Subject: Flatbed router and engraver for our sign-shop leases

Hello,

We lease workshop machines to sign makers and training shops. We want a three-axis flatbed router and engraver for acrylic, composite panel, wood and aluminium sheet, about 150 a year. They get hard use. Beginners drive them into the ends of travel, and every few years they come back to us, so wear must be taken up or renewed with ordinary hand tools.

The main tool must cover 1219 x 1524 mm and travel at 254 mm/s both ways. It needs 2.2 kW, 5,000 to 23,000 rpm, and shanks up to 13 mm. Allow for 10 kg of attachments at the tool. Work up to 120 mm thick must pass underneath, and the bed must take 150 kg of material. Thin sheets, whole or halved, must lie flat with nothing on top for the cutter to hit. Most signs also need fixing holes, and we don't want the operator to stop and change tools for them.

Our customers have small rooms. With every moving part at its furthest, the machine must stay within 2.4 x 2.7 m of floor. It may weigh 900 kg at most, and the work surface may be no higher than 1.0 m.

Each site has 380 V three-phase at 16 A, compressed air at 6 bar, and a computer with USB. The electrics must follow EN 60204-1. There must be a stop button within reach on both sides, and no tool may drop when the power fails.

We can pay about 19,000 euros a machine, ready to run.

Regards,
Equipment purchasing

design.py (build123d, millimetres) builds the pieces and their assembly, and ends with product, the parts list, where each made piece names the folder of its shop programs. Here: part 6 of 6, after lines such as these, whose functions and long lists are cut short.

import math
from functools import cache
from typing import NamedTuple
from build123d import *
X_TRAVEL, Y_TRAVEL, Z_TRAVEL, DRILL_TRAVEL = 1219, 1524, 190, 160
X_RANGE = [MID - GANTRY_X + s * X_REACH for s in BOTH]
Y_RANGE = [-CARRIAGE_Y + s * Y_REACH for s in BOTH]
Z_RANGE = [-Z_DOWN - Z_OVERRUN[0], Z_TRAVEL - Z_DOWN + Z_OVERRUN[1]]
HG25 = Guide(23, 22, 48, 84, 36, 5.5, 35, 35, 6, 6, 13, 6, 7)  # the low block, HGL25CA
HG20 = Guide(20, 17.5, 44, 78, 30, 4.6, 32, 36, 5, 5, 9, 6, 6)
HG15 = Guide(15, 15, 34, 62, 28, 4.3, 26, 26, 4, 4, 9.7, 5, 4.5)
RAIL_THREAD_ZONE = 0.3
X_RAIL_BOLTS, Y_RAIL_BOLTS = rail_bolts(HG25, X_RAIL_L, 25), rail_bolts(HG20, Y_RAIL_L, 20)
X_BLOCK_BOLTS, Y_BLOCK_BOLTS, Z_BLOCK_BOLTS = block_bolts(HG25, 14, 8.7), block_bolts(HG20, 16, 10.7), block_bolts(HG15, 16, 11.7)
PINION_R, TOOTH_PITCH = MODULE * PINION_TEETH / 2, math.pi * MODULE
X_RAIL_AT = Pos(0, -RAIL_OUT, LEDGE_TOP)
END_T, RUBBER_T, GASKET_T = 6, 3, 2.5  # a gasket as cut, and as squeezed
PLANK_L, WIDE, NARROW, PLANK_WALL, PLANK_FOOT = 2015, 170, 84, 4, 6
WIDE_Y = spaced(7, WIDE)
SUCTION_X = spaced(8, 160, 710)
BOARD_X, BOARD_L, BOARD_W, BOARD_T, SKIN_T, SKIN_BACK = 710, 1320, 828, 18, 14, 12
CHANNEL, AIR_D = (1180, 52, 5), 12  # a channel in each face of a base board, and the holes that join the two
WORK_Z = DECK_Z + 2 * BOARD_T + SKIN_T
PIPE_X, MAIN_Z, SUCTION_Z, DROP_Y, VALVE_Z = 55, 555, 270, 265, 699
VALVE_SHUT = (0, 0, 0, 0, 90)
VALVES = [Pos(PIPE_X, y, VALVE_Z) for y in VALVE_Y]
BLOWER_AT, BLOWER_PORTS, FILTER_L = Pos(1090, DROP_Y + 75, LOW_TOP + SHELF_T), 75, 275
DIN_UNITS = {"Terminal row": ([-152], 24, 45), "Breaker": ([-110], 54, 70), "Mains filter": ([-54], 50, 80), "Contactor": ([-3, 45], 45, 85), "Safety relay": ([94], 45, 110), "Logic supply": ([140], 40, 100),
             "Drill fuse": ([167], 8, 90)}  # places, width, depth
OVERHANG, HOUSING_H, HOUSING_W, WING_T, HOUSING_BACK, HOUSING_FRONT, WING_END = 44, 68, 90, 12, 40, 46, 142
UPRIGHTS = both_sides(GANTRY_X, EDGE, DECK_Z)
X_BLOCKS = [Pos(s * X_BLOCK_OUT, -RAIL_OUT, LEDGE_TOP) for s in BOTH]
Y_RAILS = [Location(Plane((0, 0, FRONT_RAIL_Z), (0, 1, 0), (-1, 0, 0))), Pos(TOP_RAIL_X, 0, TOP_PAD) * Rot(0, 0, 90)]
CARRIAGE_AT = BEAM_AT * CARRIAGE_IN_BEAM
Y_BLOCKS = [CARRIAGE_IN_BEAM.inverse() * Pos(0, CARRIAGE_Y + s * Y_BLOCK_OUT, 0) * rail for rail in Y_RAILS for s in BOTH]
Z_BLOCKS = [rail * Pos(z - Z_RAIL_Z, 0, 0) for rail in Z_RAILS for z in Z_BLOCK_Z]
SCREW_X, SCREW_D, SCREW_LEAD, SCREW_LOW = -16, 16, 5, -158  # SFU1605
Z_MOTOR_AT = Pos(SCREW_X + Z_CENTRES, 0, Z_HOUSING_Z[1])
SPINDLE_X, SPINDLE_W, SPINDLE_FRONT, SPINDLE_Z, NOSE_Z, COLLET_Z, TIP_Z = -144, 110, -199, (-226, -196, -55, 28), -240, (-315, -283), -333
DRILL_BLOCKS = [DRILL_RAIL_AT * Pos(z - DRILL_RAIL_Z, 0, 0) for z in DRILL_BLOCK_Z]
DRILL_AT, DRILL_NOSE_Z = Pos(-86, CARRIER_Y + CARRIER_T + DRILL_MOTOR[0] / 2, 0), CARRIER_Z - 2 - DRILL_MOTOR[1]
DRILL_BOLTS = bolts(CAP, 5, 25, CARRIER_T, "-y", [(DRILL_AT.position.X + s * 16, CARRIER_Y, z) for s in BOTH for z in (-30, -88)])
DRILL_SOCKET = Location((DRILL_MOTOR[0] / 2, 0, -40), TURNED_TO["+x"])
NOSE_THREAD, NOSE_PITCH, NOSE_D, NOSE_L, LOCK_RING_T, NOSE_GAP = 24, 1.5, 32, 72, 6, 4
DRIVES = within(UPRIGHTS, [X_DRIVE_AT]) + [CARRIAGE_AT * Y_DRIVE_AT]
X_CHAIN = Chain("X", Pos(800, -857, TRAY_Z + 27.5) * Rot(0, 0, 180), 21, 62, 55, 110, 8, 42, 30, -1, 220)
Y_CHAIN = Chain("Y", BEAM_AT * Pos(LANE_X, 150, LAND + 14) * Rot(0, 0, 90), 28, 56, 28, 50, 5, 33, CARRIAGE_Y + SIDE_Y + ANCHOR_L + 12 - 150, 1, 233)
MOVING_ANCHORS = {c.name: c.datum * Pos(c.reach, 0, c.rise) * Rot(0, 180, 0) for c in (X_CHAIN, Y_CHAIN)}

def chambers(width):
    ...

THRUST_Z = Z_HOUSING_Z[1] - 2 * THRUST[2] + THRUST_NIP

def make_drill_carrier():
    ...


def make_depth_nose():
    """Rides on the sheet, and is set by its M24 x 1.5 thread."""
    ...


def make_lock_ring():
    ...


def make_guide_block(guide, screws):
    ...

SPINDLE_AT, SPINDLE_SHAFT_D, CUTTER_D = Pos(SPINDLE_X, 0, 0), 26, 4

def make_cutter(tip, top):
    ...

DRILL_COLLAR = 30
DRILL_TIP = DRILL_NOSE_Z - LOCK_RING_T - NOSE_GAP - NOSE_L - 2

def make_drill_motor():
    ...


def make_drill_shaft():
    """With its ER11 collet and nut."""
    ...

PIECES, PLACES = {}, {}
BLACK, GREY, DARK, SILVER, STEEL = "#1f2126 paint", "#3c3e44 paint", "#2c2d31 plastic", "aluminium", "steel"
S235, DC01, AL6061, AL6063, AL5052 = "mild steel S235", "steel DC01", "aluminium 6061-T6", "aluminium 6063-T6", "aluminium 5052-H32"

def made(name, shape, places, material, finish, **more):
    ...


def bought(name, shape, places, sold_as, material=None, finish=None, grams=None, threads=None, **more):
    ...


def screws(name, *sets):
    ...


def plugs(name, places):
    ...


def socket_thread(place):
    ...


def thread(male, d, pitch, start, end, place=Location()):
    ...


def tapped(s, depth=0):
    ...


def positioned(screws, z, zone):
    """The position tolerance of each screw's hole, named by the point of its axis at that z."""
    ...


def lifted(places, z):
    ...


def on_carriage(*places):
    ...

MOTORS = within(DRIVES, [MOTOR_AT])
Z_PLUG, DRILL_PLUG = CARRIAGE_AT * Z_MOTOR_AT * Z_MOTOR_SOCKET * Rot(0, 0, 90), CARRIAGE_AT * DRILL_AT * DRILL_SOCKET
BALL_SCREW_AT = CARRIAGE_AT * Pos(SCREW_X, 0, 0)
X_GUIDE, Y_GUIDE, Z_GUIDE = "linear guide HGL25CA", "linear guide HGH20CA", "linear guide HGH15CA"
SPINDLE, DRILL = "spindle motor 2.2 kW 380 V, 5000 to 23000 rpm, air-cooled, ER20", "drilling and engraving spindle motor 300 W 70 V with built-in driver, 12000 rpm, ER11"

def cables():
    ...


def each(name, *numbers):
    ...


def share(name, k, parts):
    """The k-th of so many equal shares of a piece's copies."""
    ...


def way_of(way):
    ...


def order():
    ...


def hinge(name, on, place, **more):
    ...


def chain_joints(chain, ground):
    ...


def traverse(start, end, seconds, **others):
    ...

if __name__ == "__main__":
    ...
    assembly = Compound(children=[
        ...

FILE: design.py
        *bought("Drill block", make_guide_block(HG15, Z_BLOCK_BOLTS), on_carriage(*DRILL_BLOCKS), Z_GUIDE, STEEL, STEEL, 180, tapped(Z_BLOCK_BOLTS, HG15.depth)),  # Drill block
        *screws("Drill block screw", Z_BLOCK_BOLTS.laid_on(*on_carriage(*DRILL_BLOCKS))),  # Drill block screw
        *made("Drill carrier", make_drill_carrier(), on_carriage(), AL6061, BLACK),  # Drill carrier
        *bought("Drill motor", make_drill_motor(), on_carriage(DRILL_AT), DRILL, SILVER, SILVER, 1100, tapped(DRILL_BOLTS.seen_from(DRILL_AT)) + socket_thread(DRILL_SOCKET) + [thread(True, NOSE_THREAD, NOSE_PITCH, DRILL_NOSE_Z, DRILL_NOSE_Z - DRILL_COLLAR)]),  # Drill motor
        *screws("Drill motor screw", DRILL_BOLTS.laid_on(CARRIAGE_AT)),  # Drill motor screw
        *plugs("Drill plug", [DRILL_PLUG]),  # Drill plug
        *made("Lock ring", make_lock_ring(), lifted(on_carriage(DRILL_AT), DRILL_NOSE_Z - NOSE_GAP - LOCK_RING_T), "brass C360", "brass"),  # Lock ring
        *made("Depth nose", make_depth_nose(), lifted(on_carriage(DRILL_AT), DRILL_NOSE_Z - NOSE_GAP - LOCK_RING_T), "stainless steel 303", "stainless steel 303"),  # Depth nose
        *bought("Drill shaft", make_drill_shaft(), on_carriage(DRILL_AT), DRILL, STEEL, STEEL),  # Drill shaft
        *bought("Drill bit", make_cutter(DRILL_TIP, DRILL_NOSE_Z - 39), on_carriage(DRILL_AT), "carbide spot drill, shank 4", STEEL, STEEL),  # Drill bit
    ])

    def run_of(first, last):
        """All copies from one piece of the list to another."""
        names = list(PLACES)
        return [copy for name in names[names.index(first):names.index(last) + 1] for copy in each(name)]

    def of_drive(k, *names):
        return [copy for name in names for copy in share(name, k, 3)]

    def pairs(first, second, how):
        return [[a, b, how] for a, b in zip(first, second)]

    FIXED = ("Drive housing", "Housing screw", "Mesh block", "Mesh block screw", "Mesh rod", "Mesh nut", "Bearing outer ring", "Outer spacer", "Bearing retainer", "Retainer screw",
             "Motor body", "Motor screw", "Motor washer", "Motor nut", "Motor plug", "Drive belt")
    DRIVE_NAMES, DRIVE_BODIES = ("near X", "far X", "Y"), ("gantry", "gantry", "carriage")
    Z_SCREW = run_of("Ball screw", "Z screw pulley screw") + each("Thrust inner ring")
    Z_ROTOR = each("Z motor shaft") + run_of("Z pulley", "Z pulley screw")
    bodies = {
        "frame": each("Leg"),
        "gantry": run_of("X moving anchor", "Y fixed anchor screw") + of_drive(0, *FIXED) + of_drive(1, *FIXED) + ["Earth lug-4", "Earth screw-4"],
        "carriage": [copy for copy in run_of("Y block", "Hose arm nut") if copy not in Z_SCREW + Z_ROTOR] + of_drive(2, *FIXED) + ["Earth lug-5", "Earth screw-5", "Z stop-1"] + each("Z stop screw", 1, 2),
        "slide": run_of("Z block", "Spindle screw") + each("Z stop", 2, 3) + each("Z stop screw", 3, 4, 5, 6),
        "spindle": run_of("Spindle shaft", "Cutter"),
        "drill slide": run_of("Piston rod", "Depth nose"),
        "drill": run_of("Drill shaft", "Drill bit"),
        "Z screw": Z_SCREW,
        "Z rotor": Z_ROTOR,
        **{f"{name} pinion": of_drive(k, "Pinion shaft", "Bearing inner ring", "Inner spacer", "Pulley spacer", "Large pulley", "Large pulley screw", "Shaft washer", "Shaft nut") for k, name in enumerate(DRIVE_NAMES)},
        **{f"{name} rotor": of_drive(k, "Motor shaft", "Motor pulley", "Motor pulley screw") for k, name in enumerate(DRIVE_NAMES)},
        **{f"zone {k + 1}": [copy] for k, copy in enumerate(each("Valve handle"))},
        **{f"{c.name} link {k + 1}": [copy] for c in (X_CHAIN, Y_CHAIN) for k, copy in enumerate(each(f"{c.name} chain link"))},
    }

    # Welds are MIG fillets; those of an upright are laid from inside, clear of its covers. The PVC joints are solvent-cemented.
    # The zone gasket is self-adhesive, so that it seals on the planks over the channels too. The boards lie dry on each other, and a worn spoilboard unscrews.
    # Set screws, studs, and all screws of guides, racks, transmissions and heads that have no lock nut, go in with medium thread locker.
    CLINCHED = {"Tray nut": "Side panel-1", "Duct nut": "Chain tray-1", "Box nut": "Box shell-1", "Entry nut": "Box entry side-1", "Fan nut": "Box fan side-1", "Front nut": "Box front-1",
                "Clip nut": "Near upright cover-1", "Spare nut": "Near upright cover-1"}
    joins = [
        *pairs(each("Leg"), each("Leg plate"), "weld"), *pairs(each("Leg"), 2 * each("Long tube"), "weld"), *pairs(each("Leg"), 2 * each("Low tube"), "weld"),
        *pairs(each("Leg"), each("Cross tube", 1, 1, 3, 3), "weld"), *pairs(each("Low tube"), each("Cross tube", 2, 2), "weld"),
        *[[bearer, tube, "weld"] for bearer in each("Deck bearer") for tube in each("Long tube")],
        *[[pad, f"Long tube-{k + 1}", "weld"] for k in (0, 1) for pad in share("Profile pad", k, 2)], *[[hanger, "Deck bearer-4", "weld"] for hanger in each("Box hanger")],
        *[["Box front-1", f"Box {wall}-1", "weld"] for wall in ("shell", "entry side", "fan side")], ["Door seal-1", "Box door-1", "glue"], ["Pendant-1", "Box door-1", "magnet"],
        *[[copy, "Box door-1", "glue"] for copy in each("Door spacer")],
        *[join for rail in ("X rail", "Y rail", "Z rail", "Drill rail") for join in pairs(each(f"{rail} strip"), each(rail), "glue")],
        *pairs(each("Tube plug"), 2 * each("Long tube"), "press"), *pairs(each("Hanger plug"), each("Box hanger", 1, 1, 2, 2), "press"), ["Box shell-1", "Box entry side-1", "weld"], ["Box shell-1", "Box fan side-1", "weld"],
        *pairs(each("Foot plate"), each("Drive wall"), "weld"), *pairs(each("Foot plate"), each("Upright web"), "weld"),
        *[[cheek, f"{other}-{k // 2 + 1}", "weld"] for k, cheek in enumerate(each("Cheek")) for other in ("Foot plate", "Drive wall", "Upright web", "Upright top")],
        *pairs(each("Striker"), each("Drive wall", 1, 1, 2, 2), "weld"), ["Near guard back-1", "Near belt guard-1", "weld"], ["Far guard back-1", "Far belt guard-1", "weld"],
        *[[copy, sheet, "press"] for name, sheet in CLINCHED.items() for copy in each(name)], *pairs(each("Earth nut"), ["Box shell-1", "Box door-1"], "press"),
        *[["Zone gasket-1", copy, "glue"] for copy in each("Wide plank") + each("Narrow plank")], *[[copy, "Near belt guard-1", "magnet"] for copy in ("Touch plate-1", "Tool clip-1")],
        *pairs(each("Beam dowel"), each("Upright top", 1, 1), "press"), ["Hose post-1", "Slide plate-1", "press"], ["Guard grommet-1", "Near guard back-1", "glue"],
        *[[copy, "Box shell-1", "press"] for copy in each("Motion standoff")], *[[copy, "Far carriage side-1", "press"] for copy in each("Carriage standoff")],
        *[[copy, "DIN rail-1", "snap"] for name in DIN_UNITS for copy in each(name)], ["Regulator knob-1", "Regulator-1", "press"], ["Cutter-1", "Spindle shaft-1", "press"], ["Drill bit-1", "Drill shaft-1", "press"],
        *pairs(each("Elbow", 1, 2, 1, 2, 3, 3), ["Manifold-1", "Manifold-1", "Reducer-1", "Short pipe-1", "Short pipe-1", "Suction pipe-1"], "glue"), *[[copy, "Manifold-1", "glue"] for copy in each("Saddle")],
        *pairs(each("Riser"), ["Reducer-1"] + each("Saddle"), "glue"), *pairs(each("Riser"), each("Valve body"), "glue"), *pairs(each("Nipple"), each("Valve body"), "glue"), *[[copy, "Zone plate-1", "glue"] for copy in each("Nipple")],
        ["Suction pipe-1", "Vacuum filter-1", "glue"], ["Short pipe-2", "Vacuum filter-1", "glue"],
        *[[copy, "Near upright cover-1", "glue"] for copy in each("Tag")],
        ["Backing sheet-1", "Spoilboard-1", "rests"], ["Backing sheet-1", "Spoilboard-2", "rests"], ["Work sheet-1", "Backing sheet-1", "rests"],
    ]

    def slide(name, on, moves, at, axis, reach):
        return {"name": name, "type": "slide", "on": on, "moves": moves, "at": list(at.position), "axis": axis, "range": reach}

    joints = [
        slide("X", "frame", "gantry", UPRIGHTS[0] * X_BLOCKS[0], [1, 0, 0], X_RANGE),
        slide("Y", "gantry", "carriage", CARRIAGE_AT * Y_BLOCKS[0], [0, 1, 0], Y_RANGE),
        slide("Z", "carriage", "slide", CARRIAGE_AT * Z_BLOCKS[0], [0, 0, 1], Z_RANGE),
        slide("drill feed", "carriage", "drill slide", CARRIAGE_AT * DRILL_BLOCKS[0], [0, 0, -1], [0, DRILL_TRAVEL]),
        hinge("spindle", "slide", CARRIAGE_AT * SPINDLE_AT * Pos(0, 0, NOSE_Z)),
        hinge("drill", "drill slide", CARRIAGE_AT * DRILL_AT * Pos(0, 0, DRILL_NOSE_Z)),
        hinge("Z screw", "carriage", BALL_SCREW_AT * Pos(0, 0, THRUST_Z)),
        hinge("Z rotor", "carriage", CARRIAGE_AT * Z_MOTOR_AT),
        *[hinge(f"{name} pinion", on, at * Pos(0, 0, HOUSING_H / 2)) for name, on, at in zip(DRIVE_NAMES, DRIVE_BODIES, DRIVES)],
        *[hinge(f"{name} rotor", on, at) for name, on, at in zip(DRIVE_NAMES, DRIVE_BODIES, MOTORS)],
        *[hinge(f"zone {k + 1}", "frame", at * Rot(0, 90, 0), range=[-shut, 90 - shut], holds_by=[f"Valve body-{k + 1}", f"Valve handle-{k + 1}"]) for k, (at, shut) in enumerate(zip(VALVES, VALVE_SHUT))],
        *chain_joints(X_CHAIN, "frame"), *chain_joints(Y_CHAIN, "gantry"),
    ]

    SHEET_TOP = WORK_Z + 5 - CARRIAGE_AT.position.Z
    ENGRAVE, SPOT, CLEAR_OF_WORK, TURNS = SHEET_TOP - TIP_Z, DRILL_TIP - SHEET_TOP, 110, 720
    show = [
        {"move": {"Z": CLEAR_OF_WORK}, "seconds": 0.7},
        *traverse((0, 0), (-240, 240), 1.0),
        {"move": {"Z": ENGRAVE, "spindle": TURNS}, "seconds": 0.7},
        *traverse((-240, 240), (-240, 480), 1.1, spindle=(TURNS, 2 * TURNS)),
        *traverse((-240, 480), (120, 480), 1.5, spindle=(2 * TURNS, 3 * TURNS)),
        *traverse((120, 480), (0, 240), 1.1, spindle=(3 * TURNS, 4 * TURNS)),
        {"move": {"Z": CLEAR_OF_WORK}, "seconds": 0.6},
        {"move": {"drill feed": SPOT, "drill": TURNS}, "seconds": 0.8},
        {"move": {"drill feed": 0, "drill": 2 * TURNS}, "seconds": 0.8},
    ]

    # Supply rails
    #   380 V three-phase, 16 A: floor cable, junction box, isolator, filter; the filter feeds the inverter (spindle, 4.6 A, cable of 9), and through two contactors in series the 70 V supply;
    #     the starter feeds the blower (5 A, cable of 8).
    #   70 V, 14 A: four drivers of 7.2 A, each with its own cable of 7 to the near X, far X, Y and Z motor; behind a fuse of 6.3 A, a cable of 6 takes 4.3 A to the drilling motor's built-in driver.
    #   24 V, 4 A: motion board, pendant, safety relay, contactor coils, fan, and by the signal cable (18 cores) the gantry board and the carriage board.
    #   5 V, 0.5 A: made on the motion board for its processor and the drivers' step and direction inputs.
    # Inputs: four X switches and the touch plate by the gantry board; two Y switches, the Z switch and the drill-up switch by the carriage board. X and Y move only while the drill is up,
    #   unless the job itself has fed it. The touch plate is pulled up to 24 V, and the clip on the tool draws it to 0 V. The steppers have no encoders.
    # Jobs come from the computer by USB, through a TVS array at the socket; the pendant jogs, zeroes, starts and holds them. It and the inverter's control terminals, which are isolated from the mains, share one RS-485 bus.
    # Outputs of the carriage board: Z brake, mist valve, drill valve, and the drilling motor's run input.
    # Stop: the gantry board puts both buttons in series, in two channels; their four cores leave the signal cable at its plug and go straight to the safety relay, in series with the four corner buttons. At once it drops both contactors,
    #   and so all axes and the drill, and the feed of the carriage's outputs: the Z brake closes, the mist stops and the drill lifts. It also opens the inverter's quick-stop input: the spindle's 2.9 kJ
    #   go into the resistor in 2.5 s, at 1 N m, and after 3 s the delayed contacts open safe torque off. The blower runs on and holds the sheet.
    #   The button on the box's door resets it, through the contactors' mirror contacts, so a welded contactor bars the restart.
    # Earth: the terminal row bonds box, door and base by a lug each; gantry, carriage, motors and spindle are bonded by their cables' earth cores.
    # Air, 6 bar: floor hose, regulator (with gauge and release toggle), selector, then the drill valve to the cylinder, and the mist valve through the tank to both nozzles.
    product = {
        "name": "Flatbed CNC router and engraver, 1219 x 1524",
        "yearly": 150,
        "pieces": PIECES,
        "bodies": bodies,
        "joins": joins,
        "joints": joints,
        "stops": [
            {"joint": "X", "at": X_RANGE[0], "between": ["Striker-1", "X buffer-1"]}, {"joint": "X", "at": X_RANGE[1], "between": ["Striker-2", "X buffer-2"]},
            {"joint": "Y", "at": Y_RANGE[0], "between": ["Bridge-1", "Y buffer-1"]}, {"joint": "Y", "at": Y_RANGE[1], "between": ["Bridge-1", "Y buffer-2"]},
            {"joint": "Z", "at": Z_RANGE[0], "between": ["Z stop-2", "Z buffer-1"]}, {"joint": "Z", "at": Z_RANGE[1], "between": ["Z stop-3", "Z buffer-2"]},
            {"joint": "drill feed", "at": 0, "between": ["Feed lug-1", "Drill guide-1"]}, {"joint": "drill feed", "at": DRILL_TRAVEL, "between": ["Stop nut-1", "Drill guide-1"]},
        ],
        "loops": [{"between": [f"{c.name} link {c.links}", body], "at": list(MOVING_ANCHORS[c.name].position), "axis": way_of(Plane(c.datum).y_dir)} for c, body in ((X_CHAIN, "gantry"), (Y_CHAIN, "carriage"))],
        "couples": [
            *[{"follows": f"{name} pinion", "drive": axis, "ratio": way * math.degrees(1 / PINION_R), "between": [f"Pinion shaft-{k + 1}", rack]}
              for k, (name, axis, way, rack) in enumerate(zip(DRIVE_NAMES, "XXY", (1, -1, 1), ("X rack-1", "X rack-2", "Y rack-1")))],
            *[{"follows": f"{name} rotor", "drive": f"{name} pinion", "between": [f"Motor pulley-{k + 1}", f"Large pulley-{k + 1}"], "belt": f"Drive belt-{k + 1}"} for k, name in enumerate(DRIVE_NAMES)],
            {"follows": "Z screw", "drive": "Z", "ratio": -360 / SCREW_LEAD, "between": ["Ball screw-1", "Ball nut-1"], "unit": True},
            {"follows": "Z rotor", "drive": "Z screw", "between": ["Z pulley-1", "Z screw pulley-1"], "belt": "Z belt-1"},
        ],
        # A motor of 4.5 N m gives 900 N through 3:1 and the 30 pinion, and two thirds of that when running; the Z motor gives 2150 N through the 5 lead.
        "drives": [
            {"joint": "X", "by": ["Motor body-1", "Motor shaft-1"], "rated": 600, "peak": 850, "speed": 254},
            {"joint": "X", "by": ["Motor body-2", "Motor shaft-2"], "rated": 600, "peak": 850, "speed": 254},
            {"joint": "Y", "by": ["Motor body-3", "Motor shaft-3"], "rated": 600, "peak": 850, "speed": 254},
            {"joint": "Z", "by": ["Z motor body-1", "Z motor shaft-1"], "rated": 890, "peak": 2000, "speed": 80, "brake": True},
            {"joint": "spindle", "by": ["Spindle body-1", "Spindle shaft-1"], "rated": 1.2, "peak": 1.8, "speed": 23000 * 6},
            {"joint": "drill feed", "by": ["Cylinder-1", "Piston rod-1"], "rated": 240, "peak": 290, "speed": 200},
            {"joint": "drill", "by": ["Drill motor-1", "Drill shaft-1"], "rated": 0.23, "peak": 0.4, "speed": 12000 * 6},
        ],
        "tools": [{"on": "Spindle shaft-1", "at": list((CARRIAGE_AT * SPINDLE_AT * Pos(0, 0, TIP_Z)).position), "payload_kg": 10}],
        "tolerances": {
            "Side profile": positioned(X_RAIL_BOLTS.laid_on(X_RAIL_AT), -HG25.seat - HG25.rail_thread, RAIL_THREAD_ZONE),
            "Beam": positioned(Y_RAIL_BOLTS.laid_on(*Y_RAILS), -HG20.seat - HG20.rail_thread, RAIL_THREAD_ZONE),
        },
        "carries": [{"on": each("Spoilboard"), "newtons": 1500}],
        "cables": cables(),
        "order": order(),
        "show": show,
        "spec": {
            "grams": 750000,
            "volts": 380,
            "watts": 5500,
            "flows": [{"of": "air", "bar": -0.2, "in": [GASKET_T + SUCTION_X[0], WIDE_Y[1] + chambers(WIDE)[0], WORK_Z - SKIN_T - CHANNEL[2]], "out": [BLOWER_AT.position.X + 10, DROP_Y + 2 * BLOWER_PORTS, SUCTION_Z],
                       "open": {"zone 3": 0}, "shut": {"zone 3": 90}, "bore": 5}],
        },
    }
